Our customers glue small parts at benches, where one operator loads and unloads by hand.
We need a two-table benchtop dispensing robot, so that loading no longer stops the gluing.

1. Volume is 300 a year. We are a small metalworking machine builder. Tooling must pay for itself at that volume, and two assemblers must get the axes square without hand fitting.
2. Factory cost is to stay under 2,000 US dollars.
3. Each table takes a fixture 180 mm wide and 140 mm deep, up to 80 mm tall with its part. Fixtures are held by M4 screws on a 42 mm pitch.
4. One fixture is changed at the front while the other is glued. The table being loaded must stand at least 80 mm clear of the dispensing head.
5. The needle must reach every point of both tables, down to their surface.
6. Each table carries 5 kg, and so does the head.
7. Travel speed is 500 mm/s level and 250 mm/s up and down, with 0.05 mm repeatability.
8. Bench space is 800 mm wide and 750 mm deep with the hand control in place, leads not counted. A shelf hangs 750 mm above the bench. Our lift trolley takes 70 kg.
9. Supplies are 220 V, 50 Hz, at most 500 W, by a standard C14 inlet, and shop air of 0.3 to 0.5 MPa in 6 mm tube.
10. Glue comes from the customer's tank at up to 0.5 MPa. Needles have Luer locks.
11. When the stop is pressed or power fails, the axes stop, the glue shuts off, and the loaded head must not drop.
12. Programs are taught with a hand control that parks on the machine, or loaded through a nine-pin serial socket.
13. The dispensing valve must come off for cleaning and return without new teaching. Electrical repairs are done from the front, on the bench.

**Design reasoning**

**What two tables ask of the travels**

A fixture of 180 x 140 mm gets a table of 210 x 154 mm, threaded M4 on a 42 mm grid. Two tables with a 3 mm gap span 423 mm, so the needle needs at least ±211.5 mm sideways. I give it ±250 mm.

Gluing a whole table takes 154 mm of fore-and-aft travel. Another 130 mm brings the table forward for loading. There its rear edge stands 92 mm ahead of the foremost fitting on the head. The last 115 mm or so of the 400 mm run back under the bridge.

The needle travels 100 mm, from 2 mm below the table tops to 98 mm above them. A part 80 mm tall passes under it with 18 mm to spare.

**Which part moves**

| Question | Chosen | Alternative | Why it loses |
|---|---|---|---|
| Fore-and-aft motion | Two tables under a fixed bridge, 6.3 kg each loaded | Bridge travels over fixed tables | About 23 kg to move: 80 N at 3.5 m/s² against 22 N. The bridge would also sweep over the loader's hands |
| Linear drive | Toothed belt, 60 mm a turn | Ball screw of 10 mm lead | 500 mm/s needs 3,000 rpm instead of 500, where a stepper has little torque left, and the screw costs more |
| Motor control | Open-loop steppers | Servos with encoders | They would detect a stall, but four sets strain the cost aim |
| Frame | Aluminium sections and plate on dowels | Steel plate | The 560 x 538 x 10 mm deck alone, less its windows, would weigh 22.8 kg instead of 7.8. That takes an estimated 60 kg machine to about 75 kg, over the trolley's 70 |

**Fitting 500 mm between the columns**

The beam is 590 mm long: 502 mm of stroke, a 72 mm carriage and 8 mm of buffer at each end. Columns 30 mm thick bring the frame to 650 mm.

The beam is a box 105 mm high with 5 mm walls. Its second moment is about 3.4 million mm⁴. The loaded head, 11.4 kg by estimate, bends it by 112 N x 590³ / (48 x 70,000 x 3.4 million) = 0.002 mm at mid-span. Bending is no concern.

The carriage is. Its blocks stand only 37 mm apart along the beam, and the needle is about 130 mm ahead of them. Each 0.01 mm of difference between the blocks becomes 0.035 mm at the needle. A longer carriage would widen the machine.

**One belt drive, used four times**

All axes share the 20-tooth pulley, 15 mm belt, idler, belt clamp, 12 mm rails and home sensor. The belt's pitch radius is 9.55 mm, so 0.96 N m at 500 rpm gives 100 N. On Z, 1.3 N m at 250 rpm gives about 135 N. At 3,200 microsteps a turn, one step is 0.019 mm.

| Axis | Moving mass with 5 kg, estimated | Thrust needed at 3.5 m/s², friction aside | Thrust available |
|---|---|---|---|
| Each table | 6.3 kg | 22 N | 100 N |
| X | 11.4 kg | 40 N | 100 N |
| Z, upward | 6.5 kg | 87 N | 135 N |

The ramp is set by the motor shafts, which are rated for 250 N radially. Two belt strands at 100 N load a shaft with 200 N. Beside the motor, nearly all the thrust adds to that, which makes about 240 N on X before friction. That must be measured on X and stay under 10 N, or the ramp be lowered. Full thrust there would reach nearly 300 N, so the controller must limit the ramp. Z has 75 N a strand, because its shaft also bears the slide's weight.

Polyurethane buffers catch an overrun. The loaded head carries 0.5 x 11.4 x 0.5² = 1.4 J. Stopped in 4 mm, it pushes a column with a peak of about 700 N.

**Holding the head up and the glue back**

The slide and its load weigh 64 N. A spring-applied brake of 2 N m holds 2 / 0.00955 = 209 N at the belt. It should grip in about 20 ms. Meanwhile a 33 mF capacitor feeds the motors: 33 mF x 4 V / 3.9 A = 34 ms after a stop. In a power cut the brake is switched only at 22 V, and the last 2 V give 17 ms. So at least 39 mF is needed, tolerance included.

The needle valve is air-operated. Its solenoid valve, without current, sends air to the closing side. A power cut can stop the compressor too, and with air alone the glue could then push the valve open. So a spring above the piston closes it as well, with 25 N. Glue at 0.5 MPa lifts the 5 mm stem with 0.5 x 19.6 = 9.8 N, which leaves about 15 N for the friction of the seals. Air at 0.3 MPa still opens the valve, with about 88 N against the spring's 30 N. One contact of the stop button cuts relay, brake and glue valve, and the other cuts the drivers' step inputs.

**Square without a fitter**

The deck carries the geometry. Its dowels place both sides and both table modules, the sides place the columns, and the columns place the beam. Each side and table module has a round hole at the rear and a slot at the front, which leaves the dowel spacing 1 mm free each way. On every axis one rail is set against a milled shoulder. The other has 0.6 mm of float and is aligned by the carriage.

**Materials and processes at 300 a year**

| Pieces | Material | Process | What it asks of the shape |
|---|---|---|---|
| Sides, columns, beam, front panel, Y and Z bodies, covers, motor box | Aluminium 6063-T6 | Extruded, sawn, milled at seats and openings | Ten constant sections, with screw ports and raised lands for the rails |
| Deck, tables, saddles, carriage, slide, cheeks, tool plate, front and Z caps, idler sliders, belt clamps | Aluminium 6061-T6 | Milled or routed plate | Few set-ups, through holes where possible |
| Cross bars, corner blocks, cover ends, stop and cover blocks | Aluminium 6061-T6 | Sawn flat bar, drilled; cross bars also milled at the ends | Stock thicknesses |
| Hatch, end plates, column caps, box floor, pendant holder | Aluminium 5052-H32 | Laser; holder also bent | One thickness each |
| Tray; rear panel | Galvanised steel DX51D; steel DC01 | Laser; tray bent | Bare earth points |
| Flags, chain bracket | Stainless steel 304 | Laser, one bend | Flat blanks |
| Idler axles; collars and spacers | 42CrMo4; brass C360 | Turned | Made from bar |
| Nut bars | Steel S235 | Flat bar, tapped | Slide into T-slots |

The sections need dies but no moulds, and left and right pieces share one. Motors, guides, belts, dispensing valve, pendant, supply and drivers are bought. The motion card is our own FR4 board.

**Leads that move**

The bridge's harness climbs inside the right column, enters the beam's end and leaves through its top into a drag chain of 51 mm bend radius. Two 4 mm air tubes run from the dispensing valve to its solenoid valve in a free arch, whose slack takes up the Z stroke.

**Assembly and repair**

Sides and cross bars are joined loosely, squared by the deck, then tightened. The table modules follow, then right column, beam, left column and Z unit. The wired tray slides in from the front, and the panels close the base.

For repair, the front panel comes off, two screws and the front plugs are released, and the tray slides out. The fan comes with it, on a tab at the tray's rear edge, since in the rear panel it could not be changed from the front. The Y motors' leads run close under the deck, so that the fan passes below them. It stands 11 mm from the rear panel's slots, and some warm air returns through that gap. With Z down, a key reaches the dispensing valve's four screws from behind. Two dowels return the valve to its place.

**Check against the brief**

1. Volume and assembly: no piece is fitted by hand; squareness to be tested, die payback to be costed before the dies are ordered.
2. Cost: not costed; a priced parts list must settle it. Belts, open-loop steppers, the shared drive and the sawn sections serve it.
3. Fixtures: met, 210 x 154 mm tables for 180 x 140 mm, and 98 mm under the raised needle for 80 mm. Fully lowered, the tool plate is only 66 mm above a table. Taller parts therefore limit low beads beside them; if the buyer needs those, the needle must be longer. Tables must change places with the head raised.
4. Loading clearance: met, 92 mm for 80 mm. No guard separates hands from the head or from the other table, which passes 3 mm away, so a risk assessment is needed. Before release, solid guards must keep hands from both, with the tables moved apart to make room, and with interlocked doors ahead of and behind each loading place, never both open.
5. Reach: met, ±250 mm for ±211.5 mm, and 2 mm below the surface.
6. Loads: thrust and brake suffice by calculation; to be tested.
7. Speed and repeatability: to be tested. The short X carriage is the weak spot, so its blocks need preload. A stall without a driver alarm goes unnoticed, so each cycle must recheck the home sensors.
8. Space: met as drawn, about 722 x 651 mm of 800 x 750 mm, and 658 of 750 mm high; the width counts the drag chain, which overhangs the left column when the head is far left. Mass is estimated at 60 kg of 70, to be weighed. Guards, doors and longer motors will add to size and mass, to be worked out.
9. Supplies: met, 400 W of 500 (350 W at 88 %), C14 inlet and 6 mm air union.
10. Glue: Luer lock met; sealing at 0.5 MPa to be tested.
11. Stop and power failure: partly missed, the rest to be tested. Until the capacitor is enlarged, the head may sag in a power cut. When the air fails too, the spring alone shuts the glue valve. Before release that must be tested against 0.5 MPa of glue; until then the tank must be vented whenever air is lost. X and the tables have no brakes and may run on to their buffers. Before release they need braked motors too, with a torque that their shafts bear; room for the longer motors has to be found.
12. Teaching: parked pendant and nine-pin socket met; the motion card's software is not shown and has to be tested.
13. Service: partly missed. The tray brings supply, drivers, motion card and fan out to the front, but inlet and pendant socket sit in the rear panel. Before the panels are ordered, both must move into the front panel, where the mains cord will be nearer the loader. The inlet is 46 mm deep and would end 5 mm ahead of the tray, so a way for its leads has to be found. The pendant's socket carries 24 V, so there it needs another shape than the computer's. The X and Z motors and the solenoid valve come out at the back; the buyer must say whether the machine may be turned for that. The valve's return on its dowels and the cooling of the tray are to be tested.

Covers and block wipers are the only seals, so spilled glue has to be cleaned off promptly.

The model does not yet include the changes named above: it still lacks the guards, doors, larger capacitor, preloaded X blocks and braked motors for X and the tables, and still has the tables 3 mm apart and the inlet and present pendant socket in the rear panel.

design.py (build123d, millimetres) builds the pieces and their assembly, and ends with product, the parts list, where each made piece names the folder of its shop programs. Its other words: bodies: what moves as one, the first standing still; joins: how the copies of a body hold; joints: a tree, each at 0 in the pose drawn; stops: copies that meet at the end of a range; couples: gears, screws, belts and cables; cables: drawn only; order: each copy with the way it comes from, and how far; show: about six seconds of the product at work; slings: cloth or cord fast to two bodies; carries: the load of its use; yearly: how many are made in a year; spec: the ratings, loads, sizes and flows of such a product; drives: what moves each axis; tools: tool points with their payload. Part 1 of 4:

FILE: design.py
"""Benchtop dispensing robot: two Y tables under a fixed bridge that carries X, Z and a needle valve."""

import math
from collections import defaultdict
from dataclasses import dataclass
from functools import cache
from itertools import product as combinations

from build123d import *


UP, DOWN, RIGHT, LEFT, BACK, FRONT = (0, 0, 1), (0, 0, -1), (1, 0, 0), (-1, 0, 0), (0, 1, 0), (0, -1, 0)
LOW = (Align.CENTER, Align.CENTER, Align.MIN)
HIGH = (Align.CENTER, Align.CENTER, Align.MAX)


def pair(half, centre=0):
    return (centre - half, centre + half)


def grid(*values):
    """Every point that the given x, y and z values make."""
    return list(combinations(*(v if isinstance(v, (tuple, list)) else (v,) for v in values)))


# ---------------------------------------------------------------- sizes
# Metric screws: ISO 262 pitches, ISO 273 clearance holes, ISO 4762 heads
PITCH = {3: 0.5, 4: 0.7, 5: 0.8, 8: 1.25}
CLEARANCE = {3: 3.4, 4: 4.5, 5: 5.5, 8: 9}
CAP_HEAD = {3: 5.5, 4: 7, 5: 8.5, 8: 13}
COUNTERBORE = {3: 6, 4: 8, 5: 10, 8: 15}
KEY_HOLE = 6.5  # passes an M3 cap screw and its key
SUNK_HEAD = 2.24  # ISO 10642 head, in diameters
LEAD_IN = 0.4
DOWEL_FIT = 0.02  # a dowel's hole is reamed so much under size where it is pressed in, and over where it locates
FRAME_DOWEL, HEAD_DOWEL = (6, 12, 6.5), (4, 10, 6)  # ISO 2338: diameter, length, and depth in a blind hole that holds it
DOWEL_FREE = 1  # of two dowels that stand far apart, or on two pieces, one lies in a slot, which frees their spacing by so much each way
DIE_RADIUS, SKIM = 0.5, 0.5  # least corner of an extruded section, and its stock on a face that is milled flat

# Base
BASE_HALF, BASE_LENGTH, BASE_Z, DECK_Z = 295, 538, 18, 138
DECK_T, DECK_HALF, TRAY_T, REAR_T = 10, 280, 2, 3
FLOOR_Z, TRAY_Z, LEDGE_Z = 20, 39, DECK_Z - DECK_T  # under the cross bars, on the tray, under the deck
SIDE_BOX, SIDE_RIM, SIDE_SKIRT, SIDE_WALL = 24, 14, 10, 3  # hollow section
LEDGE_REACH, LEDGE_T, LEDGE_SCREW = 38, 6, 31  # ledges for deck and cross bars
LEDGE_X = BASE_HALF - LEDGE_SCREW
RUNNER_DEEP, RUNNER_PLAY, SIDE_RIB = 6.5, 0.6, (12, 6)  # groove that the tray slides in; width and wall round the column's dowels
SLOT_ZS, SLOT_MOUTH, SLOT_LIP, SLOT_WIDE, SLOT_DEEP = (38, 122), 8.2, 2, 16.4, 11  # T-slot of size 8
STRIP_LENGTH = 366
SIDE_PORT_IN, SIDE_PORT_ZS = 19, (60, 98)
SIDE_MID = sum(SIDE_PORT_ZS) / 2
DECK_SCREW_YS, DECK_DOWEL_YS = (69, 169, 269, 369, 469), (119, 419)
BAR_W, BAR_T, BAR_HALF, BAR_SCREW = 40, 12, 268.5, 10  # cross bars
BAR_YS, BAR_LAP = (BAR_W / 2, BASE_LENGTH - BAR_W / 2), BASE_HALF - LEDGE_REACH - 0.5
FOOT_X, FOOT_D, FOOT_SEAT = 230, 40, 10
HARNESS_SLOT, LINER_T, LINER_LAP = (42, 18), 1.5, 2.5  # way from base to column to beam, and its grommet strip

# Front panel
CAP_T, PANEL_WALL, SLOPE = 10, 3, 33
PANEL_HALF = BASE_HALF - CAP_T
BROW_Y, NOSE_Y, APRON_Y, NOSE_LOW, APRON_TOP = -20, -72, -53, 86, 70
NOSE_TOP = DECK_Z - (BROW_Y - NOSE_Y) * math.tan(math.radians(SLOPE))
PANEL_FACE = [(0, DECK_Z), (BROW_Y, DECK_Z, 8), (NOSE_Y, NOSE_TOP, 6), (NOSE_Y, NOSE_LOW, 6), (APRON_Y, APRON_TOP, 6), (APRON_Y, BASE_Z, 3), (0, BASE_Z)]
PANEL_PORTS = [(-19, 131, -70), (-65, 96, 0), (-46, 25, 45)]  # y, z, and the way each opens
CORNER_W, CORNER_T, CORNER_H, CORNER_SCREW_ZS = 20, 10, 78, pair(33, SIDE_MID)
SLOPE_WAY = (0, -math.sin(math.radians(SLOPE)), math.cos(math.radians(SLOPE)))
SWITCH_DOWN, SWITCH_PITCH, STOP_X = 30, 53, 169
SWITCH_Y, SWITCH_Z = BROW_Y - SWITCH_DOWN * SLOPE_WAY[2], DECK_Z + SWITCH_DOWN * SLOPE_WAY[1]
BUTTON_XS = (-73, STOP_X - 2 * SWITCH_PITCH, STOP_X - SWITCH_PITCH, STOP_X + SWITCH_PITCH)
BUTTON_D, STOP_D = 19, 22  # stop to IEC 60947-5-1, size 22
BUTTON_HOLE, STOP_HOLE = BUTTON_D + 0.2, STOP_D + 0.3
APRON_Z, ROCKER_X, ROCKER_CUT, SOCKET_X = 45, 182, (28, 22), -185
SOCKET_CUT, SOCKET_SCREWS = (19.6, 11.4), 25  # DE-9 to IEC 60807-3

# Bridge
COLUMN_T, COLUMN_W, COLUMN_Y, COLUMN_TOP = 30, 134, 455, 507
COLUMN_FOOT_WALL, COLUMN_WALL, COLUMN_END_WALL, COLUMN_WEB = 6, 3, 4, 32
COLUMN_BOLTS, COLUMN_DOWELS = (-46, 0, 46), pair(56)
COLUMN_RIB = (12, 6.5)  # width and wall under the pendant holder's screws
COLUMN_FRONT = COLUMN_Y - COLUMN_W / 2
COLUMN_CAP_T, COLUMN_CAP_SCREWS = 2, grid(20, pair(60))
NUT_BAR = (8, 2 * (BASE_LENGTH - COLUMN_Y), 15)  # flush with the side's end, its threads lie behind the column's holes
SLEEVE = (7, 4.3, 20)  # diameter, bore and length of the spacers under the beam's screws
BEAM_Z, BEAM_HALF, BEAM_WALL, BEAM_PORT_V, BEAM_PORT_YS = 454, 52.5, 5, 44, (436, 474, 513)
BEAM_SLOT_Z, BEAM_LIP, BEAM_EXIT_AT = 428, 18, (246, 493.5)
GROMMET_D, GROMMET_BORE = 25, 20  # in the beam and the motor box
HATCH_T, HATCH_END, HATCH_HALF, HATCH_SCREWS = 2, -55, 41, grid((-48, 20), pair(36))  # over the X motor
X_BUFFER_Y, X_BUFFER_HOLE, X_BUFFER_SUNK = 397, 12.5, 7  # the buffers stand on posts in the columns
IDLER_ROOM = ((393.5, 428), 24, 10)  # the X idler reaches into the right column: y limits, half height and depth
FASCIA_HALF, FASCIA_RISE, FASCIA_T, FASCIA_SCREW_X, FASCIA_SCREWS, FASCIA_END = 42, 8, 4, 318, pair(16), (14, 48)

# Drive parts that all four axes share
# In an axis' own frame u (x) runs from the idler toward the motor, with 0 on its shaft, v (y) across, and w (z) up from the rail seat.
WEB_T, LIP_H, RAIL_V = 5, 12, 35
LAND_H, SEAT_IN, RAIL_FLOAT = 1.5, 27.5, 0.6  # the rail seats are milled into extruded lands; the second rail's gap to its shoulder
RAIL_W, RAIL_H, RAIL_PITCH, BLOCK_L, BLOCK_W, BLOCK_TOP, BLOCK_HOLES = 12, 8, 25, 34.7, 27, 13, (15, 20)  # MGN12C
MOTOR_W, MOTOR_HOLES, MOTOR_PILOT, MOTOR_SHAFT, SHAFT_D, SHAFT_FLAT = 56.4, 47.14, 38.1, 21, 8, 3.5  # NEMA 23
MOTOR_L, Z_MOTOR_L, BRAKE_L, MOTOR_FLANGE, MOTOR_FLANGE_HOLE = 76, 67, 36, 5, 5
TEETH, BELT_PITCH, BELT_W, BELT_T, BELT_LOW = 20, 3, 15, 1.2, 2  # HTD 3M to ISO 13050
LEAD = TEETH * BELT_PITCH
PULLEY_R = LEAD / math.pi / 2 - 0.38
FLANGE_D, PULLEY_LOW, PULLEY_H, GROOVE_R, GROOVE_DEEP = 22, 0.5, 18, 1, 1.2
BELT_BACK, BELT_MID = PULLEY_R + BELT_T, BELT_LOW + BELT_W / 2
IDLER_BEARING, IDLER_LOW, IDLER_GAP = (5, 11, 5), 1.5, 6  # bearing 685
SPACER_D, AXLE_FOOT, AXLE_SEAT, AXLE_HEAD = 6.8, 10, 3, (6.8, 1.6)
SLIDER_ENDS, SLIDER_HALF, SLIDER_T, TONGUE_W = (-7, 17), 21, 6, 20
SLIDER_SCREW, JACK_AT, JACK_LENGTH, JACK_THREAD = (11, 16.5), (6, -2.8), 35, 8
TAKE_UP, LET_OFF = 3, 6.5  # the idler's way to tension the belt, and to let it over the flange
NOTCH_END, TONGUE_HALF = SLIDER_ENDS[1] + LET_OFF, TONGUE_W / 2 - 0.1
PLATE_TOP, WING_TOP, CHANNEL_HALF, CHANNEL_TOP, BLOCK_SCREW_Z = 25, 21, 20.5, 19.5, 18
CLAMP_L, CLAMP_LOW, CLAMP_TOP, CLAMP_SCREW_Z, CLAMP_SCREWS = 18, 1.5, 24.8, 21.5, pair(5)
ANCHOR_BACK, ANCHOR_HEAD, ANCHOR_SCREW_V, JAW_T, JAW_BITE = -7.5, 2.5, -3.5, 4, 0.15
FLAG_V, FLAG_W, FLAG_T, FLAG_SEAT, FLAG_TIP, FLAG_END, FLAG_SCREWS = -16, 10, 1, 19, 6.5, -37, (-26, -33)
SENSOR_SCREWS, SENSOR_HOLE, SENSOR_T = (8, 16), 24, 4
X_BUFFER, Y_BUFFER, Z_BUFFER = (10, 15, 4, 8), (10, 15, 4, 10), (8, 8, 3, 6)  # diameter, height, thread and its length
Y_BUFFER_W, Z_BUFFER_W, STOP_BLOCK, STOP_BLOCK_SCREWS, STOP_BLOCK_SEAT = 19, 17, (16, 12, 21), pair(4), 15.5


@dataclass(frozen=True)
class Drive:
    span: float  # motor shaft to idler
    ends: tuple  # of the axis body
    at: float  # the carriage's middle, as drawn
    stroke: tuple  # its middle at either buffer
    carriage: float  # its length
    blocks: float  # from its middle to a block's
    rail: float
    clamp: float = 0  # from its middle to the belt clamp's
    home: int = 0  # the end of the stroke that has the sensor

    @property
    def rail_at(self):
        return sum(self.stroke) / 2

    @property
    def rail_holes(self):
        count = int((self.rail - 10) // RAIL_PITCH) + 1
        return [(k - (count - 1) / 2) * RAIL_PITCH for k in range(count)]

    @property
    def rail_screws(self):
        """Every second hole, counted from both ends."""
        holes = self.rail_holes
        return grid([self.rail_at + u for k, u in enumerate(holes) if min(k, len(holes) - 1 - k) % 2 == 0], pair(RAIL_V), 0)

    @property
    def block_screws(self):
        return grid([u + k for u in pair(self.blocks) for k in pair(BLOCK_HOLES[0] / 2)], [v + k for v in pair(RAIL_V) for k in pair(BLOCK_HOLES[1] / 2)], BLOCK_SCREW_Z)

    def sensor(self, behind):
        """The place so far behind the sensor's fork. The flag breaks its beam half a flag's width before the buffer."""
        return self.stroke[self.home] + (1 - 2 * self.home) * behind


# Y modules: 400 of travel, and 1 more to each buffer
Y_X, Y_MOTOR_Y, Y_TOP, Y_BODY_HALF, Y_COVER_HALF, Y_END_T = 106.5, 503, 34, 57, 64, 3
Y_AXIS = Drive(span=462, ends=(-496, 28), at=-361, stroke=(-435, -33), carriage=92, blocks=28, rail=520)
Y_ROOF, Y_COVER_T, Y_EAVE, Y_EAVE_W = Y_TOP - WEB_T, 2.5, 10, 12
Y_BODY_PORT, Y_COVER_PORT = (52.5, 1.5), (59.5, Y_ROOF - 5)
Y_DECK_SCREWS, Y_DECK_DOWELS = grid((-375, -220, -65), pair(16), -2), grid((-400, -45), 0, 0)
SADDLE_HALF, SADDLE_HUMP, SADDLE_WING, EAR_W, EAR_TOP, EAR_R = 77, 50, 18, 12, 34, 6
TABLE, TABLE_GRID, TABLE_SCREWS, TABLE_SEAT = (154, 210, 9), 42, (32, 71), 3.5
TABLE_DOWEL = (5, 10, 6)  # diameter, length, depth in the saddle

# X: 500 of travel, and 1 more to each buffer; from there the belt clamp has 7 to the pulley and 9 to the idler
X_MOTOR_X, X_SEAT_Y, HEAD_X = -265, 414.5, 13
X_AXIS = Drive(span=558, ends=(X_MOTOR_X - BASE_HALF, X_MOTOR_X + BASE_HALF), at=X_MOTOR_X - HEAD_X, stroke=pair(251, X_MOTOR_X), carriage=72, blocks=18.5, rail=588, clamp=-13)
X_CARRIAGE_HALF, X_CHEEK_V, X_CHEEK_IN, X_CHEEK_SCREWS = 58, 48, 43, pair(X_AXIS.blocks)
X_RELIEF = (48.7, BEAM_LIP + 1)  # where the carriage clears the beam's lips

# Z: 100 of travel, and 1 more to each buffer; it ends with the needle 2 below the table tops
Z_MOTOR_Z, Z_SEAT_Y, Z_BACK_Y, Z_HALF, Z_WALL, Z_CAP_T = 600, 335, 376, 52, 4, 8
Z_AXIS = Drive(span=255, ends=(-290, 50), at=-158, stroke=(-208, -106), carriage=102, blocks=28, rail=215, home=1)
Z_BACK = Z_SEAT_Y - Z_BACK_Y
X_CHEEK_TOP = X_SEAT_Y - Z_BACK_Y
Z_PORTS = grid(pair(45), (-7.5, -34))
Z_COVER_HALF, Z_COVER_EDGE, Z_COVER_TOP, Z_COVER_T, Z_COVER_SCREWS = 43, 22, 29.5, 3, pair(16)
Z_COVER_PLAY = 0.4  # between each sawn end of the cover and its cap
Z_BLOCK, Z_BLOCK_SCREWS, LIP_IN = (15, 44, 25), grid(Z_COVER_SCREWS, 12), 49.5
Z_BODY_CLIP, Z_SLIDE_CLIP = (42, -13.5), (-38, 17)  # spare threads in both sides, for the clips of a glue hose
Z_SLIDE_HALF, Z_CHEEK_W, Z_CHEEK_L, Z_CHEEK_FLANGE, Z_CHEEK_TOP, Z_CHEEK_SCREWS = 57, 13, 124, 6, 35.5, (-45, 0, 45)
TOOL_PLATE, TOOL_PLATE_DROP, TOOL_SCREW_V, TOOL_SCREW_PITCH = (210, 115, 8), 36, 49, 37
TOOL_SCREW_US = [(k - 1.5) * TOOL_SCREW_PITCH for k in range(4)]
Z_CHEEK_DOWELS, TOOL_DOWEL_U = pair(28), 35  # two from each cheek into the slide, one into the tool plate
TOOL_FACE = Z_CHEEK_TOP + TOOL_PLATE[2]
BOX_BACK_Y, BOX_LOW_Z, BOX_FLOOR_T, BOX_FLUTES = 450, 515, 2, (385, 403, 421, 438)
BOX_BACK = Z_SEAT_Y - BOX_BACK_Y
Z_CAP_BACK = BOX_BACK - 3
BOX_PORTS = grid(pair(44), (Z_BACK - 8, BOX_BACK + 8))
BOX_BACK_T, BOX_ENTRY = 5, (-62, -22)  # back wall with the grommet's hole

# Valve: heights above the bench
VALVE_W, VALVE_ZS, VALVE_LIFT = 30, (304, 342, 409), 1.5
VALVE_SCREWS, VALVE_THREAD, VALVE_DOWELS = grid(pair(10), (312, 334)), 9.5, ((-9, 323), (9, 392))  # with Z down, a key reaches these screws from behind
AIR_PORT_ZS, GLUE_PORT_Z, SEAT_Z, LUER_Z, NEEDLE_Z = (399, 365), 321, 309, 261, 233
LUER_THREAD, LUER_DEEP, LUER_TIP, LUER_CONE = 7.8, 5.5, 4, 7.5  # Luer lock to ISO 80369-7, taper 6 %
ELBOW_TURNS, GLUE_TURN, ELBOW_OUT, ELBOW_LEG = (40, 100), 140, 11, 21  # turns from straight down, toward the left

# Drag chain and its bracket
CHAIN_Y, CHAIN_W, CHAIN_H, CHAIN_R, CHAIN_WALLS, CHAIN_BEND_LINKS = 490, 42, 20, 51, (5, 2.5), 6
CHAIN_BEND_X, CHAIN_RUNS, CHAIN_LINK, CHAIN_FOOT = -157, (13, 6), 26.4, 24
CHAIN_Z = BEAM_Z + BEAM_HALF + CHAIN_H / 2
CHAIN_END_XS = [CHAIN_BEND_X + links * CHAIN_LINK + CHAIN_FOOT / 2 for links in CHAIN_RUNS]
CHAIN_SCREWS = pair(9, CHAIN_Y)
SHELF_Z = CHAIN_Z + 2 * CHAIN_R - CHAIN_H / 2
BRACKET_T, BRACKET_HALF, BRACKET_LOW_Z, BRACKET_END_Y = 2, 32, 556, 512
BRACKET_SCREWS, SOLENOID_SCREWS, SOLENOID_PORTS = grid(pair(26), 594), grid((-26, 8), 566), grid((-22, -9, 4), 579)

# Pendant
HOLDER_W, HOLDER_OUT, HOLDER_ZS, HOLDER_LIP, HOLDER_T, HOLDER_SCREWS = 104, 45, (338, 368), 18, 2.5, pair(19)
PENDANT_LEAN, PENDANT_H, PENDANT_HEAD, PENDANT_GRIP, PENDANT_SHELLS, PENDANT_HANDLE = 4, 220, 124, 90, (12, 18), (74, 22, 10)
PENDANT_SHOULDER, PENDANT_LAMPS, LAMP_D = (88, 100), grid((-12.5, 0, 12.5), -9), 3  # below the top edge

# Electrics on the tray and in the rear panel
TRAY_HALF, TRAY_FLANGE, TRAY_END, TRAY_WINGS = BASE_HALF - SIDE_BOX + RUNNER_DEEP - 1, 255, 502, (5, 495)
TRAY_LIP, TRAY_RIM, TRAY_SCREW_XS, TRAY_SCREW_Z = 17, 12, pair(150), 27  # front flange down and rear flange up from its top
SUPPLY, SUPPLY_AT, SUPPLY_HOLES = (115, 215, 30), (-188, 300), (50, 150)  # Mean Well LRS-350
DRIVER, DRIVER_XS, DRIVER_Y, DRIVER_HOLES = (34, 118, 75.5), (-80, -20, 40, 100), 365, 112
UNIT_FOOT, RELAY_AT, RELAY_HOLES = 4, (-125, 140), 60
STRIP_AT, STRIP_HOLES, STRIP_WAYS = (10, 240), 112, 10
CAPACITOR, CAPACITOR_AT, CAPACITOR_HOLES = (51, 55), (-95, 250), 68
DRIVE_PLUG_W, DRIVE_PLUG_AT, MAINS_PLUG_W, MAINS_PLUG_AT, SOCKET_EAR = 46, (175, 55), 22, (-205, 55), 8
EARTH_BAR_AT, EARTH_BAR_HOLES, EARTH_WAYS = (-165, BAR_YS[1]), 72, 5
CARD, CARD_AT, CARD_LIFT, STANDOFF_D = (190, 110, 1.6), (0, 70), 8, 4.2
CARD_HOLES = grid((-90, 0, 90), pair(50))
# What leaves the tray is plugged in along the card's front edge, and so is the fan
FRONT_PLUGS = ("computer", "stop", "button 4", "button 3", "button 2", "home 1", "home 2", "button 1", "home 3", "home 4", "valve", "fan", "pendant")
CARD_PLUGS = {
    "supply": (-86, 10), "relay": (-74, 42), "rail": (-60, 42), "brake": (62, 42), **{f"driver {k + 1}": (22 * k - 38, 42) for k in range(4)},
    **{name: (13 * (k - 6), -42) for k, name in enumerate(FRONT_PLUGS)},
}
CLINCH_D = 5.4  # hole for a self-clinching nut M4
TRAY_EARTH, REAR_EARTH, PANEL_EARTH, DECK_EARTH = (-185, 125), (-160, 55), (140, -30), (-185, 420)
REAR_Z, INLET_X, INLET_CUT, INLET_HOLES, REAR_SOCKET_X = 79, -215, (28, 34), 40, 160  # inlet to IEC 60320 C14
REGULATOR_X, REGULATOR_D, REGULATOR_PORTS, AIR_Z, AIR_D = 215, 39, 29, 116, 14
AIR_X = REGULATOR_X - REGULATOR_PORTS
FAN_W, FAN_T, FAN_HOLES, REAR_DECK_SCREWS = 60, 25, 50, pair(45)
VENT_W, VENT_PITCH = 4, 8


# ---------------------------------------------------------------- features
def segments(corners, least=0):
    """The lines (start, end) and arcs (start, middle, end) of a closed outline whose corners are (x, y) or (x, y, radius)."""
    points, turns = [Vector(c[0], c[1]) for c in corners], []
    for k, corner in enumerate(corners):
        radius, here = corner[2] if len(corner) > 2 else least, points[k]
        before, after = (points[k - 1] - here).normalized(), (points[(k + 1) % len(points)] - here).normalized()
        half = math.acos(max(-1, min(1, before.dot(after)))) / 2
        if not radius or half > 1.57:
            turns.append((here,))
        else:
            reach, inward = radius / math.tan(half), (before + after).normalized()
            turns.append((here + before * reach, here + inward * (radius / math.sin(half) - radius), here + after * reach))
    found = []
    for turn, following in zip(turns, turns[1:] + turns[:1]):
        found += [turn] * (len(turn) == 3) + [(turn[-1], following[0])] * ((turn[-1] - following[0]).length > 1e-6)
    return found


def shape(corners, least=0):
    """The face inside such an outline."""
    turn = sum(a[0] * b[1] - a[1] * b[0] for a, b in zip(corners, corners[1:] + corners[:1]))
    with BuildSketch() as sketch:
        with BuildLine():
            for points in segments(corners if turn > 0 else corners[::-1], least):
                (Line if len(points) == 2 else ThreePointArc)(*points)
        make_face()
    return sketch.sketch


def rectangle(xs, ys, radius=0):
    return [(x, y, radius) if radius else (x, y) for x, y in ((xs[0], ys[0]), (xs[1], ys[0]), (xs[1], ys[1]), (xs[0], ys[1]))]


def both_sides(half):
    """The corners of one side, followed by their mirror image in x."""
    return half + [(-c[0], *c[1:]) for c in reversed(half)]


def section(outline, voids=(), ports=(), thread=3, boss=3.5):
    """An extruded section. Its screw ports (x, y, way they open) have the tap's core size."""
    core = thread - PITCH[thread]
    with BuildSketch() as sketch:
        add(shape(outline, DIE_RADIUS))
        for void in voids:
            add(shape(void, DIE_RADIUS), mode=Mode.SUBTRACT)
        for x, y, opens in ports:
            with Locations(Pos(x, y) * Rot(Z=opens)):
                if boss:
                    Circle(boss)
                Circle(core / 2, mode=Mode.SUBTRACT)
                Rectangle((boss or 5) + 0.2, 0.6 * core, align=(Align.MIN, Align.CENTER), mode=Mode.SUBTRACT)
    return sketch.sketch


def prism(sketch, axis, start, end, mode=Mode.ADD):
    """Extrudes a sketch along an axis. It is drawn in (y, z) for x, in (x, z) for y and in (x, y) for z."""
    plane, way = {"x": (Plane.YZ.offset(start), RIGHT), "y": (Plane.XZ.offset(-start), BACK), "z": (Plane.XY.offset(start), UP)}[axis]
    extrude(plane * sketch, amount=end - start, dir=way, mode=mode)


def block(xs, ys, zs, radius=0, axis="z", mode=Mode.ADD):
    """A box between limits, its edges along the axis rounded."""
    a, b, along = {"x": (ys, zs, xs), "y": (xs, zs, ys), "z": (xs, ys, zs)}[axis]
    prism(shape(rectangle(a, b, radius)), axis, *along, mode)


def turned(corners, mode=Mode.ADD):
    """Revolves an outline of (radius, z) about z."""
    revolve(Plane.XZ * shape(corners), Axis.Z, mode=mode)


def facing(points, way):
    return [Location(Plane(p, z_dir=way)) for p in points]


def boss(points, way, d, height):
    with Locations(*facing(points, way)):
        Cylinder(d / 2, height, align=LOW)


def hexagon(points, way, flats, height, mode=Mode.ADD):
    for place in facing(points, way):
        with BuildSketch(Plane(place), mode=Mode.PRIVATE) as sketch:
            RegularPolygon(flats / 2, 6, major_radius=False)
        extrude(sketch.sketch, amount=height, mode=mode)


def drill(points, way, d, depth):
    """Holes into the face that looks this way."""
    with Locations(*facing(points, way)):
        Cylinder(d / 2, depth, align=HIGH, mode=Mode.SUBTRACT)


def cone(points, way, d, depth, below=0):
    with Locations(*[place * Pos(Z=-below) for place in facing(points, way)]):
        Cone(0, d / 2, depth, align=HIGH, mode=Mode.SUBTRACT)


def blind(points, way, d, depth):
    drill(points, way, d, depth)
    cone(points, way, d, d / 2 / math.tan(math.radians(70)), depth)


def tap_blind(points, way, thread, depth):
    blind(points, way, thread - PITCH[thread], depth + 1.6 * PITCH[thread])
    drill(points, way, thread, depth)


def reamed(points, way, d, depth, through=True, lead_in=LEAD_IN):
    (drill if through else blind)(points, way, d, depth)
    cone(points, way, d + 2 * lead_in, d / 2 + lead_in)


def dowel_holes(points, way, dowel, pressed=False, through=0):
    """Reamed to hold a dowel or to slip over it: blind, or through a wall so thick."""
    d, length, deep = dowel
    reamed(points, way, d - DOWEL_FIT if pressed else d + DOWEL_FIT, through or (deep + 1 if pressed else length - deep + 1.5), through=bool(through))


def dowel_slot(x, y, along, dowel=FRAME_DOWEL):
    """The outline of a slot that fits a dowel across, and leaves it free along x or y."""
    r = (dowel[0] + DOWEL_FIT) / 2
    return rectangle(pair(r + DOWEL_FREE * (along == "x"), x), pair(r + DOWEL_FREE * (along == "y"), y), r)


def countersunk(points, way, thread, depth):
    drill(points, way, CLEARANCE[thread], depth)
    cone(points, way, SUNK_HEAD * thread, SUNK_HEAD * thread / 2)


def counterbored(seats, way, thread, depth):
    """Clearance holes under the given seats, and room for the heads above them."""
    drill(seats, way, CLEARANCE[thread], depth)
    drill(seats, tuple(-c for c in way), COUNTERBORE[thread], 25)


def lifted(points, z):
    return [(p[0], p[1], z) for p in points]


def bent(corners, thickness):
    """The section of a strip that is bent at each corner of its middle line, to an inside radius of one thickness."""
    with BuildSketch() as sketch:
        with BuildLine():
            FilletPolyline(*corners, radius=1.5 * thickness)
        trace(line_width=thickness)
    return sketch.sketch


# ---------------------------------------------------------------- base
def t_slot(z):
    """Corners of a T-slot, going down the side's outer face."""
    upper = [(0, SLOT_MOUTH / 2), (-SLOT_LIP, SLOT_MOUTH / 2), (-SLOT_LIP, SLOT_WIDE / 2), (-SLOT_DEEP, SLOT_WIDE / 2)]
    return [(x, z + h) for x, h in upper] + [(x, z - h) for x, h in reversed(upper)]


def side_section():
    floor, roof, inner = FLOOR_Z + LEDGE_T, LEDGE_Z - LEDGE_T, SIDE_WALL - SIDE_BOX
    behind, room = -SLOT_DEEP - SIDE_WALL, SLOT_WIDE / 2 + SIDE_WALL
    low, high = TRAY_Z - TRAY_T, TRAY_Z + RUNNER_PLAY
    runner = rectangle((-SIDE_BOX, RUNNER_DEEP - SIDE_BOX), (low, high))
    rib = rectangle((-SIDE_WALL, -SIDE_RIB[1]), pair(SIDE_RIB[0] / 2, SIDE_MID)[::-1])
    outline = [(0, BASE_Z, 1), (-SIDE_SKIRT, BASE_Z), (-SIDE_SKIRT, FLOOR_Z), (-LEDGE_REACH, FLOOR_Z), (-LEDGE_REACH, floor), (-SIDE_BOX, floor, 2), *runner,
               (-SIDE_BOX, roof, 2), (-LEDGE_REACH, roof), (-LEDGE_REACH, LEDGE_Z), (-SIDE_RIM, LEDGE_Z), (-SIDE_RIM, DECK_Z, 1), (0, DECK_Z, 3),
               *t_slot(SLOT_ZS[1]), *t_slot(SLOT_ZS[0])]
    void = [(-SIDE_WALL, SLOT_ZS[0] + room, 1), (behind, SLOT_ZS[0] + room, 2), (behind, high + SIDE_WALL, 2), (inner, high + SIDE_WALL, 2),
            (inner, roof, 2), (behind, roof, 2), (behind, SLOT_ZS[1] - room, 2), (-SIDE_WALL, SLOT_ZS[1] - room, 1), *rib]
    return section(outline, [void, rectangle((inner, behind), (floor, low - SIDE_WALL), 2)], [(-SIDE_PORT_IN, z, 0) for z in SIDE_PORT_ZS], 5, 4.5)


BAR_SCREW_YS = [y + k for y in BAR_YS for k in pair(BAR_SCREW)]
LEDGE_SLOT = dowel_slot(-LEDGE_SCREW, DECK_DOWEL_YS[0], "y")


@cache
def side_blank():
    with BuildPart() as side:
        prism(side_section(), "y", 0, BASE_LENGTH)
        drill(grid(-SIDE_PORT_IN, 0, SIDE_PORT_ZS), FRONT, 5, 13)
        drill(grid(-SIDE_PORT_IN, BASE_LENGTH, SIDE_PORT_ZS), BACK, 5, 13)
        drill(grid(-LEDGE_SCREW, DECK_SCREW_YS, LEDGE_Z), UP, CLEARANCE[4], LEDGE_T)
        drill(grid(-LEDGE_SCREW, DECK_SCREW_YS, FLOOR_Z), DOWN, COUNTERBORE[4], LEDGE_T)  # way in for screw and driver
        drill(grid(-LEDGE_SCREW, BAR_SCREW_YS, FLOOR_Z), DOWN, CLEARANCE[4], LEDGE_T)
        dowel_holes(grid(-LEDGE_SCREW, DECK_DOWEL_YS[1], LEDGE_Z), UP, FRAME_DOWEL, through=LEDGE_T)
        prism(shape(LEDGE_SLOT), "z", LEDGE_Z - LEDGE_T, LEDGE_Z, Mode.SUBTRACT)
        chamfer(side.edges(Select.LAST).filter_by_position(Axis.Z, LEDGE_Z, LEDGE_Z + LEAD_IN), LEAD_IN)
        dowel_holes(grid(0, [COLUMN_Y + y for y in COLUMN_DOWELS], SIDE_MID), RIGHT, FRAME_DOWEL, through=SIDE_RIB[1])
    return side.part


def harness_slot(y, z, more=0):
    return rectangle(pair(HARNESS_SLOT[0] / 2 + more, y), pair(HARNESS_SLOT[1] / 2 + more, z), 6 + more)


SIDE_SLOT = harness_slot(COLUMN_Y, SIDE_MID, LINER_LAP + 1)


@cache
def make_right_side():
    with BuildPart() as side:
        add(side_blank())
        prism(shape(SIDE_SLOT), "x", -SIDE_BOX, 0, Mode.SUBTRACT)
    return side.part


@cache
def make_left_side():
    with BuildPart() as side:
        add(mirror(side_blank(), Plane.YZ, mode=Mode.PRIVATE))
    return side.part


@cache
def make_cross_bar():
    with BuildPart() as bar:
        block(pair(BAR_HALF), pair(BAR_W / 2), (0, BAR_T))
        for xs in ((-BAR_HALF, -BAR_LAP), (BAR_LAP, BAR_HALF)):
            block(xs, pair(BAR_W / 2), (0, LEDGE_T), mode=Mode.SUBTRACT)
        drill(grid(pair(LEDGE_X), pair(BAR_SCREW), BAR_T), UP, 4, BAR_T)
        drill(grid(pair(FOOT_X), 0, BAR_T), UP, 8, BAR_T)
        drill(grid(pair(EARTH_BAR_HOLES / 2, EARTH_BAR_AT[0]), 0, BAR_T), UP, 4, BAR_T)  # the rear one carries the earth bar
        tap_blind(grid(TRAY_SCREW_XS, -BAR_W / 2, TRAY_SCREW_Z - FLOOR_Z), FRONT, 4, 8)  # and the front one holds the tray
    return bar.part


def on_deck(points):
    """Where points of both Y modules lie on the deck."""
    return [(x - v, Y_MOTOR_Y + u, DECK_Z) for x in pair(Y_X) for u, v, *_ in points]


DECK_OUTLINE = rectangle(pair(DECK_HALF), (0, BASE_LENGTH))
DECK_WINDOWS = [window for x in pair(Y_X) for window in (
    rectangle(pair(29.5, x), pair(29.5, Y_MOTOR_Y), 6),  # motor
    rectangle(pair(SLIDER_HALF + 3, x), pair(20, Y_MOTOR_Y - Y_AXIS.span + sum(SLIDER_ENDS) / 2), 6))]  # idler slider


@cache
def make_deck():
    with BuildPart() as deck:
        prism(shape(DECK_OUTLINE), "z", LEDGE_Z, DECK_Z)
        for window in DECK_WINDOWS:
            prism(shape(window), "z", LEDGE_Z, DECK_Z, Mode.SUBTRACT)
        drill(on_deck(Y_DECK_SCREWS), UP, 5, DECK_T)
        drill(on_deck([(Y_AXIS.sensor(SENSOR_HOLE), FLAG_V)]), UP, 6, DECK_T)
        tap_blind(grid(pair(LEDGE_X), DECK_SCREW_YS, LEDGE_Z) + [(*DECK_EARTH, LEDGE_Z)], DOWN, 4, 7.1)
        dowel_holes(on_deck(Y_DECK_DOWELS), UP, FRAME_DOWEL, pressed=True)
        dowel_holes(grid(pair(LEDGE_X), DECK_DOWEL_YS, LEDGE_Z), DOWN, FRAME_DOWEL, pressed=True)
        tap_blind(grid(REAR_DECK_SCREWS, BASE_LENGTH, DECK_Z - DECK_T / 2), BACK, 4, 10)
    return deck.part


def panel_section():
    w, lean = PANEL_WALL, math.radians(SLOPE)
    inside = [(0, BASE_Z + w), (APRON_Y + w, BASE_Z + w, 3), (APRON_Y + w, APRON_TOP + 1.4, 9), (NOSE_Y + w, NOSE_LOW + 1.4, 3),
              (NOSE_Y + w, NOSE_TOP - w * math.tan(math.pi / 4 - lean / 2), 3), (BROW_Y + w * math.tan(lean / 2), DECK_Z - w, 5), (0, DECK_Z - w)]
    return section(PANEL_FACE + inside, [], PANEL_PORTS, 4, 5)


ROCKER_WINDOW = rectangle(pair(ROCKER_CUT[0] / 2, ROCKER_X), pair(ROCKER_CUT[1] / 2, APRON_Z), 1.6)


def socket_window(x, z):
    return rectangle(pair(SOCKET_CUT[0] / 2, x), pair(SOCKET_CUT[1] / 2, z), 2.5)


@cache
def make_front_panel():
    with BuildPart() as panel:
        prism(panel_section(), "x", -PANEL_HALF, PANEL_HALF)
        for x, way in zip(pair(PANEL_HALF), (LEFT, RIGHT)):
            drill([(x, y, z) for y, z, _ in PANEL_PORTS], way, 4, 13)
        drill(grid(BUTTON_XS, SWITCH_Y, SWITCH_Z), SLOPE_WAY, BUTTON_HOLE, PANEL_WALL + 1)
        drill(grid(STOP_X, SWITCH_Y, SWITCH_Z), SLOPE_WAY, STOP_HOLE, PANEL_WALL + 1)
        for window in (ROCKER_WINDOW, socket_window(SOCKET_X, APRON_Z)):
            prism(shape(window), "y", APRON_Y, APRON_Y + PANEL_WALL, Mode.SUBTRACT)
        drill(grid(pair(SOCKET_SCREWS / 2, SOCKET_X), APRON_Y, APRON_Z), FRONT, 3, PANEL_WALL)
        drill([(*PANEL_EARTH, BASE_Z)], DOWN, 4, PANEL_WALL)  # earth stud
    return panel.part


CAP_SCREWS = [(y, z) for y, z, _ in PANEL_PORTS] + grid(-CORNER_T / 2, CORNER_SCREW_ZS)


@cache
def make_front_cap():
    with BuildPart() as cap:
        prism(shape(PANEL_FACE), "x", 0, CAP_T)
        drill([(CAP_T, y, z) for y, z in CAP_SCREWS], RIGHT, CLEARANCE[4], CAP_T)
    return cap.part


CORNER_PORTS = grid(CAP_T - SIDE_PORT_IN, -CORNER_T, [z - SIDE_MID for z in SIDE_PORT_ZS])


@cache
def make_corner_block():
    """Joins a front cap to the end of a side"""
    with BuildPart() as corner:
        block((-CORNER_W, 0), (-CORNER_T, 0), pair(CORNER_H / 2))
        drill(CORNER_PORTS, FRONT, CLEARANCE[5], CORNER_T)
        tap_blind(grid(0, -CORNER_T / 2, [z - SIDE_MID for z in CORNER_SCREW_ZS]), RIGHT, 4, 12)
    return corner.part


def shifted(points, at):
    return [(x + at[0], y + at[1]) for x, y in points]


SUPPLY_SCREWS = grid(pair(SUPPLY_HOLES[0] / 2), pair(SUPPLY_HOLES[1] / 2))
DRIVER_SCREWS = grid(DRIVER_XS, pair(DRIVER_HOLES / 2, DRIVER_Y))
TRAY_UNITS = {  # where each stands, and the holes in its foot
    "Stop relay": (RELAY_AT, grid(0, pair(RELAY_HOLES / 2))),
    "Terminal strip": (STRIP_AT, grid(pair(STRIP_HOLES / 2), 0)),
    "Capacitor": (CAPACITOR_AT, grid(0, pair(CAPACITOR_HOLES / 2))),
    "Drive socket": (DRIVE_PLUG_AT, grid(pair(DRIVE_PLUG_W / 2 + SOCKET_EAR), 0)),
    "Mains socket": (MAINS_PLUG_AT, grid(pair(MAINS_PLUG_W / 2 + SOCKET_EAR), 0)),
}
UNIT_SCREWS = [screw for at, holes in TRAY_UNITS.values() for screw in shifted(holes, at)]
TRAY_VENTS, TRAY_VENT_L = [((k - 9.5) * VENT_PITCH, 165) for k in range(20)], 30
FAN_UP = REAR_Z - TRAY_Z  # from the tray to the fan's middle, which faces the rear panel's slots
FAN_SCREWS = grid(pair(FAN_HOLES / 2), pair(FAN_HOLES / 2, FAN_UP))


@cache
def make_tray():
    """A drawer, wired on the bench: with the front panel off it slides out of the sides' grooves"""
    t = TRAY_T / 2
    with BuildPart() as tray:
        prism(bent([(-t, -TRAY_LIP), (-t, -t), (TRAY_END - t, -t), (TRAY_END - t, TRAY_RIM)], TRAY_T), "x", *pair(TRAY_FLANGE))
        block(pair(TRAY_HALF), TRAY_WINGS, (-TRAY_T, 0), 3)
        block(pair(FAN_W / 2 + 2), (TRAY_END - TRAY_T, TRAY_END), (4, FAN_UP + FAN_W / 2 + 2), 3, "y")  # the rear flange's tab carries the fan
        drill([(0, TRAY_END, FAN_UP)], BACK, FAN_W - 3, TRAY_T)
        drill([(x, TRAY_END, z) for x, z in FAN_SCREWS], BACK, CLEARANCE[4], TRAY_T)
        for points, d in ((shifted(SUPPLY_SCREWS, SUPPLY_AT), CLEARANCE[4]), (DRIVER_SCREWS + UNIT_SCREWS, CLINCH_D), ([TRAY_EARTH], 4), (shifted(CARD_HOLES, CARD_AT), STANDOFF_D)):
            drill(lifted(points, 0), UP, d, TRAY_T)
        drill(grid(TRAY_SCREW_XS, 0, TRAY_SCREW_Z - TRAY_Z), BACK, CLEARANCE[4], TRAY_T)
        with BuildSketch():
            with Locations(*TRAY_VENTS):
                SlotOverall(TRAY_VENT_L, VENT_W, rotation=90)
        extrude(amount=-TRAY_T, mode=Mode.SUBTRACT)
    return tray.part


REAR_PORT_SCREWS = grid(pair(BASE_HALF - SIDE_PORT_IN), SIDE_PORT_ZS)
INLET_SCREWS = grid(pair(INLET_HOLES / 2, INLET_X), REAR_Z)
REAR_SOCKET_SCREWS = grid(pair(SOCKET_SCREWS / 2, REAR_SOCKET_X), REAR_Z)


@cache
def make_rear_panel():
    with BuildPart() as panel:
        with BuildSketch(Plane.XZ):
            add(shape(rectangle(pair(BASE_HALF), (BASE_Z, DECK_Z), 3)))
            for points, d in ((REAR_PORT_SCREWS, CLEARANCE[5]), (grid(REAR_DECK_SCREWS, DECK_Z - DECK_T / 2), CLEARANCE[4]), ([REAR_EARTH], 4),
                              (INLET_SCREWS + REAR_SOCKET_SCREWS, 3), ([(AIR_X, AIR_Z)], AIR_D + 0.5), ([(REGULATOR_X, REAR_Z)], REGULATOR_D + 0.5)):
                with Locations(*points):
                    Circle(d / 2, mode=Mode.SUBTRACT)
            add(shape(rectangle(pair(INLET_CUT[0] / 2, INLET_X), pair(INLET_CUT[1] / 2, REAR_Z), 3)), mode=Mode.SUBTRACT)
            add(shape(socket_window(REAR_SOCKET_X, REAR_Z)), mode=Mode.SUBTRACT)
            for k in range(-3, 4):
                with Locations((k * VENT_PITCH, REAR_Z)):
                    SlotOverall(2 * round(math.sqrt(28**2 - (k * VENT_PITCH) ** 2)), VENT_W, rotation=90, mode=Mode.SUBTRACT)
        extrude(amount=-REAR_T)
    return panel.part


# ---------------------------------------------------------------- bridge
def column_section():
    half, inner, outer = COLUMN_W / 2, COLUMN_FOOT_WALL, COLUMN_T - COLUMN_WALL
    grooves = [c for y in (COLUMN_BOLTS[2], COLUMN_BOLTS[0]) for c in ((0, y + 2), (3, y + 2), (3, y - 2), (0, y - 2))]
    lines = [c for y in pair(COLUMN_WEB) for c in ((COLUMN_T, y - 1.2), (COLUMN_T - 0.8, y), (COLUMN_T, y + 1.2))]
    outline = [(0, -half, 1), (COLUMN_T, -half, 2), *lines, (COLUMN_T, half, 2), (0, half, 1), *grooves]
    end, web = half - COLUMN_END_WALL, COLUMN_WALL / 2
    (rib_w, rib_t), middle = COLUMN_RIB, COLUMN_WEB - web
    ribs = [c for y in HOLDER_SCREWS for c in ((outer, y - rib_w / 2), (COLUMN_T - rib_t, y - rib_w / 2), (COLUMN_T - rib_t, y + rib_w / 2), (outer, y + rib_w / 2))]
    voids = [rectangle((inner, outer), ys) for ys in ((-end, -COLUMN_WEB - web), (COLUMN_WEB + web, end))]
    voids.append([(inner, -middle), (outer, -middle), *ribs, (outer, middle), (inner, middle)])
    return section(outline, voids, [(x, y, -math.copysign(90, y)) for x, y in COLUMN_CAP_SCREWS])


COLUMN_BOLT_SEATS = grid(COLUMN_FOOT_WALL, COLUMN_BOLTS, SLOT_ZS)
BEAM_SCREW_SEATS = grid(COLUMN_FOOT_WALL, [y - COLUMN_Y for y in BEAM_PORT_YS], pair(BEAM_PORT_V, BEAM_Z))
X_BUFFER_PLACES = grid(X_BUFFER_Y - COLUMN_Y, pair(BEAM_PORT_V, BEAM_Z))
COLUMN_DOWEL_PLACES = grid(COLUMN_DOWELS, SIDE_MID) + grid(0, pair(BEAM_PORT_V, BEAM_Z))  # two into the side, two into the beam
IDLER_POCKET = rectangle([y - COLUMN_Y for y in IDLER_ROOM[0]], pair(IDLER_ROOM[1], BEAM_Z), 6)


def at_x(x, points):
    return [(x, *p[-2:]) for p in points]


@cache
def column_blank():
    with BuildPart() as column:
        prism(column_section(), "z", BASE_Z, COLUMN_TOP)
        for seats, thread in ((COLUMN_BOLT_SEATS, 8), (BEAM_SCREW_SEATS, 4)):
            drill(seats, RIGHT, CLEARANCE[thread], COLUMN_FOOT_WALL)
            drill(seats, LEFT, COUNTERBORE[thread], COLUMN_T)
        dowel_holes(at_x(0, COLUMN_DOWEL_PLACES), LEFT, FRAME_DOWEL, pressed=True, through=COLUMN_FOOT_WALL)
        drill(at_x(0, X_BUFFER_PLACES), LEFT, X_BUFFER_HOLE, X_BUFFER_SUNK)
        drill(at_x(0, X_BUFFER_PLACES), LEFT, COUNTERBORE[4], COLUMN_T - COLUMN_WALL)
        countersunk(at_x(COLUMN_T, X_BUFFER_PLACES), RIGHT, 4, COLUMN_WALL)
        drill([(x, y, COLUMN_TOP) for x, y in COLUMN_CAP_SCREWS], UP, 3, 4.8)
        drill(grid(FASCIA_SCREW_X - BASE_HALF, -COLUMN_W / 2, [BEAM_Z + k for k in FASCIA_SCREWS]), FRONT, 3, COLUMN_END_WALL)
    return column.part


@cache
def make_right_column():
    with BuildPart() as column:
        add(column_blank())
        for z in (SIDE_MID, BEAM_SLOT_Z):
            prism(shape(harness_slot(0, z)), "x", 0, COLUMN_FOOT_WALL, Mode.SUBTRACT)
        prism(shape(IDLER_POCKET), "x", 0, IDLER_ROOM[2], Mode.SUBTRACT)
        drill(grid(COLUMN_T, HOLDER_SCREWS, sum(HOLDER_ZS) / 2), RIGHT, 4, COLUMN_RIB[1])
        drill([(COLUMN_T, X_SEAT_Y - JACK_AT[1] - COLUMN_Y, BEAM_Z - JACK_AT[0])], RIGHT, KEY_HOLE, COLUMN_WALL)  # to the X belt's jack screw, behind the pendant
    return column.part


@cache
def make_left_column():
    with BuildPart() as column:
        add(mirror(column_blank(), Plane.YZ, mode=Mode.PRIVATE))
    return column.part


@cache
def make_column_cap():
    with BuildPart() as cap:
        block((0, COLUMN_T), pair(COLUMN_W / 2), (0, COLUMN_CAP_T), 2)
        drill([(x, y, COLUMN_CAP_T) for x, y in COLUMN_CAP_SCREWS], UP, CLEARANCE[3], COLUMN_CAP_T)
    return cap.part


@cache
def make_nut_bar():
    with BuildPart() as bar:
        Box(*NUT_BAR)
        drill(grid(NUT_BAR[0] / 2, COLUMN_BOLTS, 0), RIGHT, 8, NUT_BAR[0])
    return bar.part


MOTOR_SCREWS = grid(pair(MOTOR_HOLES / 2), pair(MOTOR_HOLES / 2), 0)


def idler_notch(axis):
    return rectangle((axis.ends[0] - 10, NOTCH_END - axis.span), pair(TONGUE_W / 2), 2.1)


def idler_slots(axis):
    u, r = SLIDER_SCREW[0] - axis.span, CLEARANCE[4] / 2
    return [rectangle((u - TAKE_UP - r, u + LET_OFF + r), pair(r, v), r) for v in pair(SLIDER_SCREW[1])]


# The rail at +v is set against its shoulder; the other floats, and is aligned by the carriage before its screws are drawn tight.
RAIL_SEATS = [(-RAIL_V - RAIL_W / 2 - RAIL_FLOAT, -SEAT_IN), (SEAT_IN, RAIL_V + RAIL_W / 2)]


def drive_seats(axis):
    """What every axis body has in its web: seats for rails, motor, idler and sensor"""
    for vs in RAIL_SEATS:
        block(axis.ends, vs, (0, LAND_H), mode=Mode.SUBTRACT)
    drill([(0, 0, 0)], UP, MOTOR_PILOT + 0.1, WEB_T)
    drill(MOTOR_SCREWS, UP, 4, WEB_T)
    for outline in (idler_notch(axis), *idler_slots(axis)):
        prism(shape(outline), "z", -WEB_T, 0, Mode.SUBTRACT)
    drill(axis.rail_screws + grid([axis.sensor(k) for k in SENSOR_SCREWS], FLAG_V, 0), UP, 3, WEB_T)
    drill([(axis.sensor(SENSOR_HOLE), FLAG_V, 0)], UP, 6, WEB_T)


def lip(outer, height=LIP_H):
    """Corners of the wall beside a rail, and of the land that its seat is milled into."""
    edge = SEAT_IN + 2 * DIE_RADIUS
    return [(outer, height, 1), (LIP_IN, height, 1), (LIP_IN, LAND_H), (edge, LAND_H), (edge, 0)]


BEAM_BACK = X_SEAT_Y - COLUMN_Y - COLUMN_W / 2
BEAM_PORTS = grid(pair(BEAM_PORT_V), [X_SEAT_Y - y for y in BEAM_PORT_YS])
BEAM_DOWELS = grid(pair(BEAM_PORT_V), X_SEAT_Y - COLUMN_Y)
X_MOTOR_WINDOW = rectangle((-45, X_AXIS.ends[1] + 10), pair(31), 6)


def beam_section():
    chamber = rectangle(pair(BEAM_HALF - BEAM_WALL), (BEAM_BACK + BEAM_WALL, -WEB_T), 1)
    return section(both_sides([(BEAM_HALF, BEAM_BACK, 2), *lip(BEAM_HALF, BEAM_LIP)]), [chamber], [(v, w, 180 * (v > 0)) for v, w in BEAM_PORTS + BEAM_DOWELS], 4, 5)


@cache
def make_beam():
    with BuildPart() as beam:
        prism(beam_section(), "x", *X_AXIS.ends)
        drive_seats(X_AXIS)
        prism(shape(X_MOTOR_WINDOW), "z", BEAM_BACK, BEAM_BACK + BEAM_WALL, Mode.SUBTRACT)  # the motor comes out at the back
        drill([(u, v, BEAM_BACK) for u, v in HATCH_SCREWS], DOWN, 3, BEAM_WALL)
        for u, way in zip(X_AXIS.ends, (LEFT, RIGHT)):
            drill(at_x(u, BEAM_PORTS), way, 4, 16)
            reamed(at_x(u, BEAM_DOWELS), way, FRAME_DOWEL[0] + DOWEL_FIT, FRAME_DOWEL[1] - COLUMN_FOOT_WALL + 1.5, through=False)
        drill([(X_MOTOR_X - BEAM_EXIT_AT[0], -BEAM_HALF, X_SEAT_Y - BEAM_EXIT_AT[1])], FRONT, GROMMET_D, BEAM_WALL)
        drill(grid(X_MOTOR_X - CHAIN_END_XS[0], -BEAM_HALF, [X_SEAT_Y - y for y in CHAIN_SCREWS]), FRONT, 3, BEAM_WALL)
    return beam.part


@cache
def make_beam_hatch():
    with BuildPart() as hatch:
        block((HATCH_END, X_AXIS.ends[1] - 1), pair(HATCH_HALF), (-HATCH_T, 0), 3)
        drill([(u, v, 0) for u, v in HATCH_SCREWS], UP, CLEARANCE[3], HATCH_T)
    return hatch.part


FASCIA_GAP = FASCIA_RISE - FASCIA_T


def fascia_section():
    outside = both_sides([(FASCIA_HALF, 0), (FASCIA_HALF, 2, 1), (28, FASCIA_RISE, 32)])
    return section(outside + both_sides([(FASCIA_HALF - 12, 0), (26, FASCIA_GAP, 3)])[::-1])


@cache
def make_beam_cover():
    with BuildPart() as cover:
        prism(fascia_section(), "x", *pair(BASE_HALF + COLUMN_T))
        drill(grid(pair(FASCIA_SCREW_X), FASCIA_SCREWS, FASCIA_RISE), UP, CLEARANCE[3], FASCIA_T)
    return cover.part


@cache
def make_cover_end():
    """Packs the beam cover where it is screwed to a column."""
    with BuildPart() as end:
        Box(*FASCIA_END, FASCIA_GAP, align=LOW)
        drill(grid(0, FASCIA_SCREWS, FASCIA_GAP), UP, CLEARANCE[3], FASCIA_GAP)
    return end.part


# ---------------------------------------------------------------- pieces of every belt drive
@cache
def make_idler_slider():
    with BuildPart() as slider:
        block(SLIDER_ENDS, pair(SLIDER_HALF), (-WEB_T - SLIDER_T, -WEB_T))
        block(SLIDER_ENDS, pair(TONGUE_HALF), (-WEB_T, 0))
        reamed([(0, 0, 0)], UP, 5, WEB_T + SLIDER_T, lead_in=0.2)  # H7 for the axle's shank, M5 below it
        drill(grid(SLIDER_SCREW[0], pair(SLIDER_SCREW[1]), -WEB_T), UP, 4, SLIDER_T)
        drill([(SLIDER_ENDS[0], *JACK_AT)], LEFT, CLEARANCE[3], SLIDER_ENDS[1] - SLIDER_ENDS[0] - JACK_THREAD)
        drill([(SLIDER_ENDS[1], *JACK_AT)], RIGHT, 3, SLIDER_ENDS[1] - SLIDER_ENDS[0])
    return slider.part


AXLE_NECK = IDLER_LOW + 2 * IDLER_BEARING[2] + IDLER_GAP

AXLE_D, AXLE_THREAD, AXLE_SLOT, AXLE_CENTRE = IDLER_BEARING[0] - 0.01, AXLE_FOOT - AXLE_SEAT + 0.5, (1.2, 0.8), 1.3


@cache
def make_idler_axle():
    with BuildPart() as axle:
        head, top = AXLE_HEAD[0] / 2, AXLE_NECK + AXLE_HEAD[1]
        turned([(0, -AXLE_FOOT), (1.9, -AXLE_FOOT), (2.5, 0.6 - AXLE_FOOT), (2.5, AXLE_THREAD - AXLE_FOOT), (AXLE_D / 2, AXLE_THREAD - AXLE_FOOT), (AXLE_D / 2, AXLE_NECK),
                (head, AXLE_NECK), (head, top - 0.3), (head - 0.3, top), (0, top)])
        cone([(0, 0, -AXLE_FOOT)], DOWN, 2 * AXLE_CENTRE * math.tan(math.radians(30)), AXLE_CENTRE)
        block(pair(head), pair(AXLE_SLOT[0] / 2), (top - AXLE_SLOT[1], top), mode=Mode.SUBTRACT)
    return axle.part


def ring(outside, bore, height):
    with BuildPart() as part:
        boss([(0, 0, 0)], UP, outside, height)
        drill([(0, 0, 0)], DOWN, bore, height)
    return part.part


SPACER_BORE = 5.1


@cache
def make_idler_spacer():
    return ring(SPACER_D, SPACER_BORE, IDLER_GAP)


@cache
def make_idler_collar():
    return ring(SPACER_D, SPACER_BORE, IDLER_LOW)


ANCHOR_GROOVES = [(k - 2.5) * BELT_PITCH for k in range(CLAMP_L // BELT_PITCH)]
BELT_TOP = BELT_LOW + BELT_W


@cache
def make_belt_anchor():
    with BuildPart() as anchor:
        prism(shape([(ANCHOR_BACK, CLAMP_LOW), (PULLEY_R, CLAMP_LOW), (PULLEY_R, CLAMP_TOP), (ANCHOR_HEAD, CLAMP_TOP), (ANCHOR_HEAD, CHANNEL_TOP), (ANCHOR_BACK, CHANNEL_TOP)]), "x", *pair(CLAMP_L / 2))
        middle = PULLEY_R - GROOVE_DEEP + GROOVE_R
        drill(grid(ANCHOR_GROOVES, middle, BELT_TOP), UP, 2 * GROOVE_R, BELT_TOP)
        with Locations(*[place * Rot(Z=90) for place in facing(grid(ANCHOR_GROOVES, middle, BELT_TOP), UP)]):
            Sphere(GROOVE_R, mode=Mode.SUBTRACT)
        prism(Plane.XY * Sketch([shape(rectangle(pair(GROOVE_R, u), (0, BELT_TOP))).face() for u in ANCHOR_GROOVES]), "y", middle, PULLEY_R, Mode.SUBTRACT)
        drill(grid(ANCHOR_GROOVES, PULLEY_R, BELT_TOP), BACK, 2 * GROOVE_R, PULLEY_R - middle)
        drill(grid(CLAMP_SCREWS, PULLEY_R, CLAMP_SCREW_Z), BACK, 3, PULLEY_R - ANCHOR_HEAD)
        tap_blind(grid(CLAMP_SCREWS, ANCHOR_SCREW_V, CHANNEL_TOP), UP, 3, 8)
    return anchor.part


JAW_HEEL, JAW_FACE = BELT_TOP + 0.3, BELT_BACK - JAW_BITE


@cache
def make_belt_jaw():
    with BuildPart() as jaw:
        back = BELT_BACK + JAW_T
        prism(shape([(JAW_FACE, CLAMP_LOW), (back, CLAMP_LOW), (back, CLAMP_TOP), (PULLEY_R, CLAMP_TOP), (PULLEY_R, JAW_HEEL), (JAW_FACE, JAW_HEEL)]), "x", *pair(CLAMP_L / 2))
        drill(grid(CLAMP_SCREWS, back, CLAMP_SCREW_Z), BACK, CLEARANCE[3], JAW_T + BELT_T)
    return jaw.part


@cache
def make_flag():
    with BuildPart() as flag:
        middle = FLAG_SEAT + FLAG_T / 2
        prism(bent([(FLAG_END, middle), (FLAG_V, middle), (FLAG_V, FLAG_TIP)], FLAG_T), "x", *pair(FLAG_W / 2))
        drill(grid(0, FLAG_SCREWS, FLAG_SEAT), DOWN, CLEARANCE[3], FLAG_T)
    return flag.part


FLAG_POCKET = rectangle(pair(FLAG_W / 2 + 1.5), (FLAG_END - 1.5, FLAG_V + 3), 2.5)


def clamp_window(axis):
    """Open at one end: with the anchor's two screws out, the carriage slides off the clamp, and the belt can be changed."""
    return rectangle((-axis.carriage / 2 - 4, axis.clamp + CLAMP_L / 2 + 1.5), (ANCHOR_HEAD - 0.7, BELT_BACK + JAW_T + 4), 2.5)


def carriage_seats(axis):
    """What every carriage has: a channel over the belt, and seats for blocks, clamp and flag"""
    block(pair(axis.carriage / 2), pair(CHANNEL_HALF), (BLOCK_TOP, CHANNEL_TOP), mode=Mode.SUBTRACT)
    counterbored(axis.block_screws, UP, 3, BLOCK_SCREW_Z - BLOCK_TOP)
    prism(shape(clamp_window(axis)), "z", CHANNEL_TOP, PLATE_TOP, Mode.SUBTRACT)
    countersunk(grid([axis.clamp + u for u in CLAMP_SCREWS], ANCHOR_SCREW_V, PLATE_TOP), UP, 3, PLATE_TOP - CHANNEL_TOP)
    prism(shape(FLAG_POCKET), "z", FLAG_SEAT, PLATE_TOP, Mode.SUBTRACT)
    drill(grid(0, FLAG_SCREWS, FLAG_SEAT), UP, 3, FLAG_SEAT - BLOCK_TOP)


def buffer_seats(axis, vs, w):
    """The places of the buffers in both ends of a carriage, and the way each end looks."""
    return [(grid(u, vs, w), way) for u, way in zip(pair(axis.carriage / 2), (LEFT, RIGHT))]
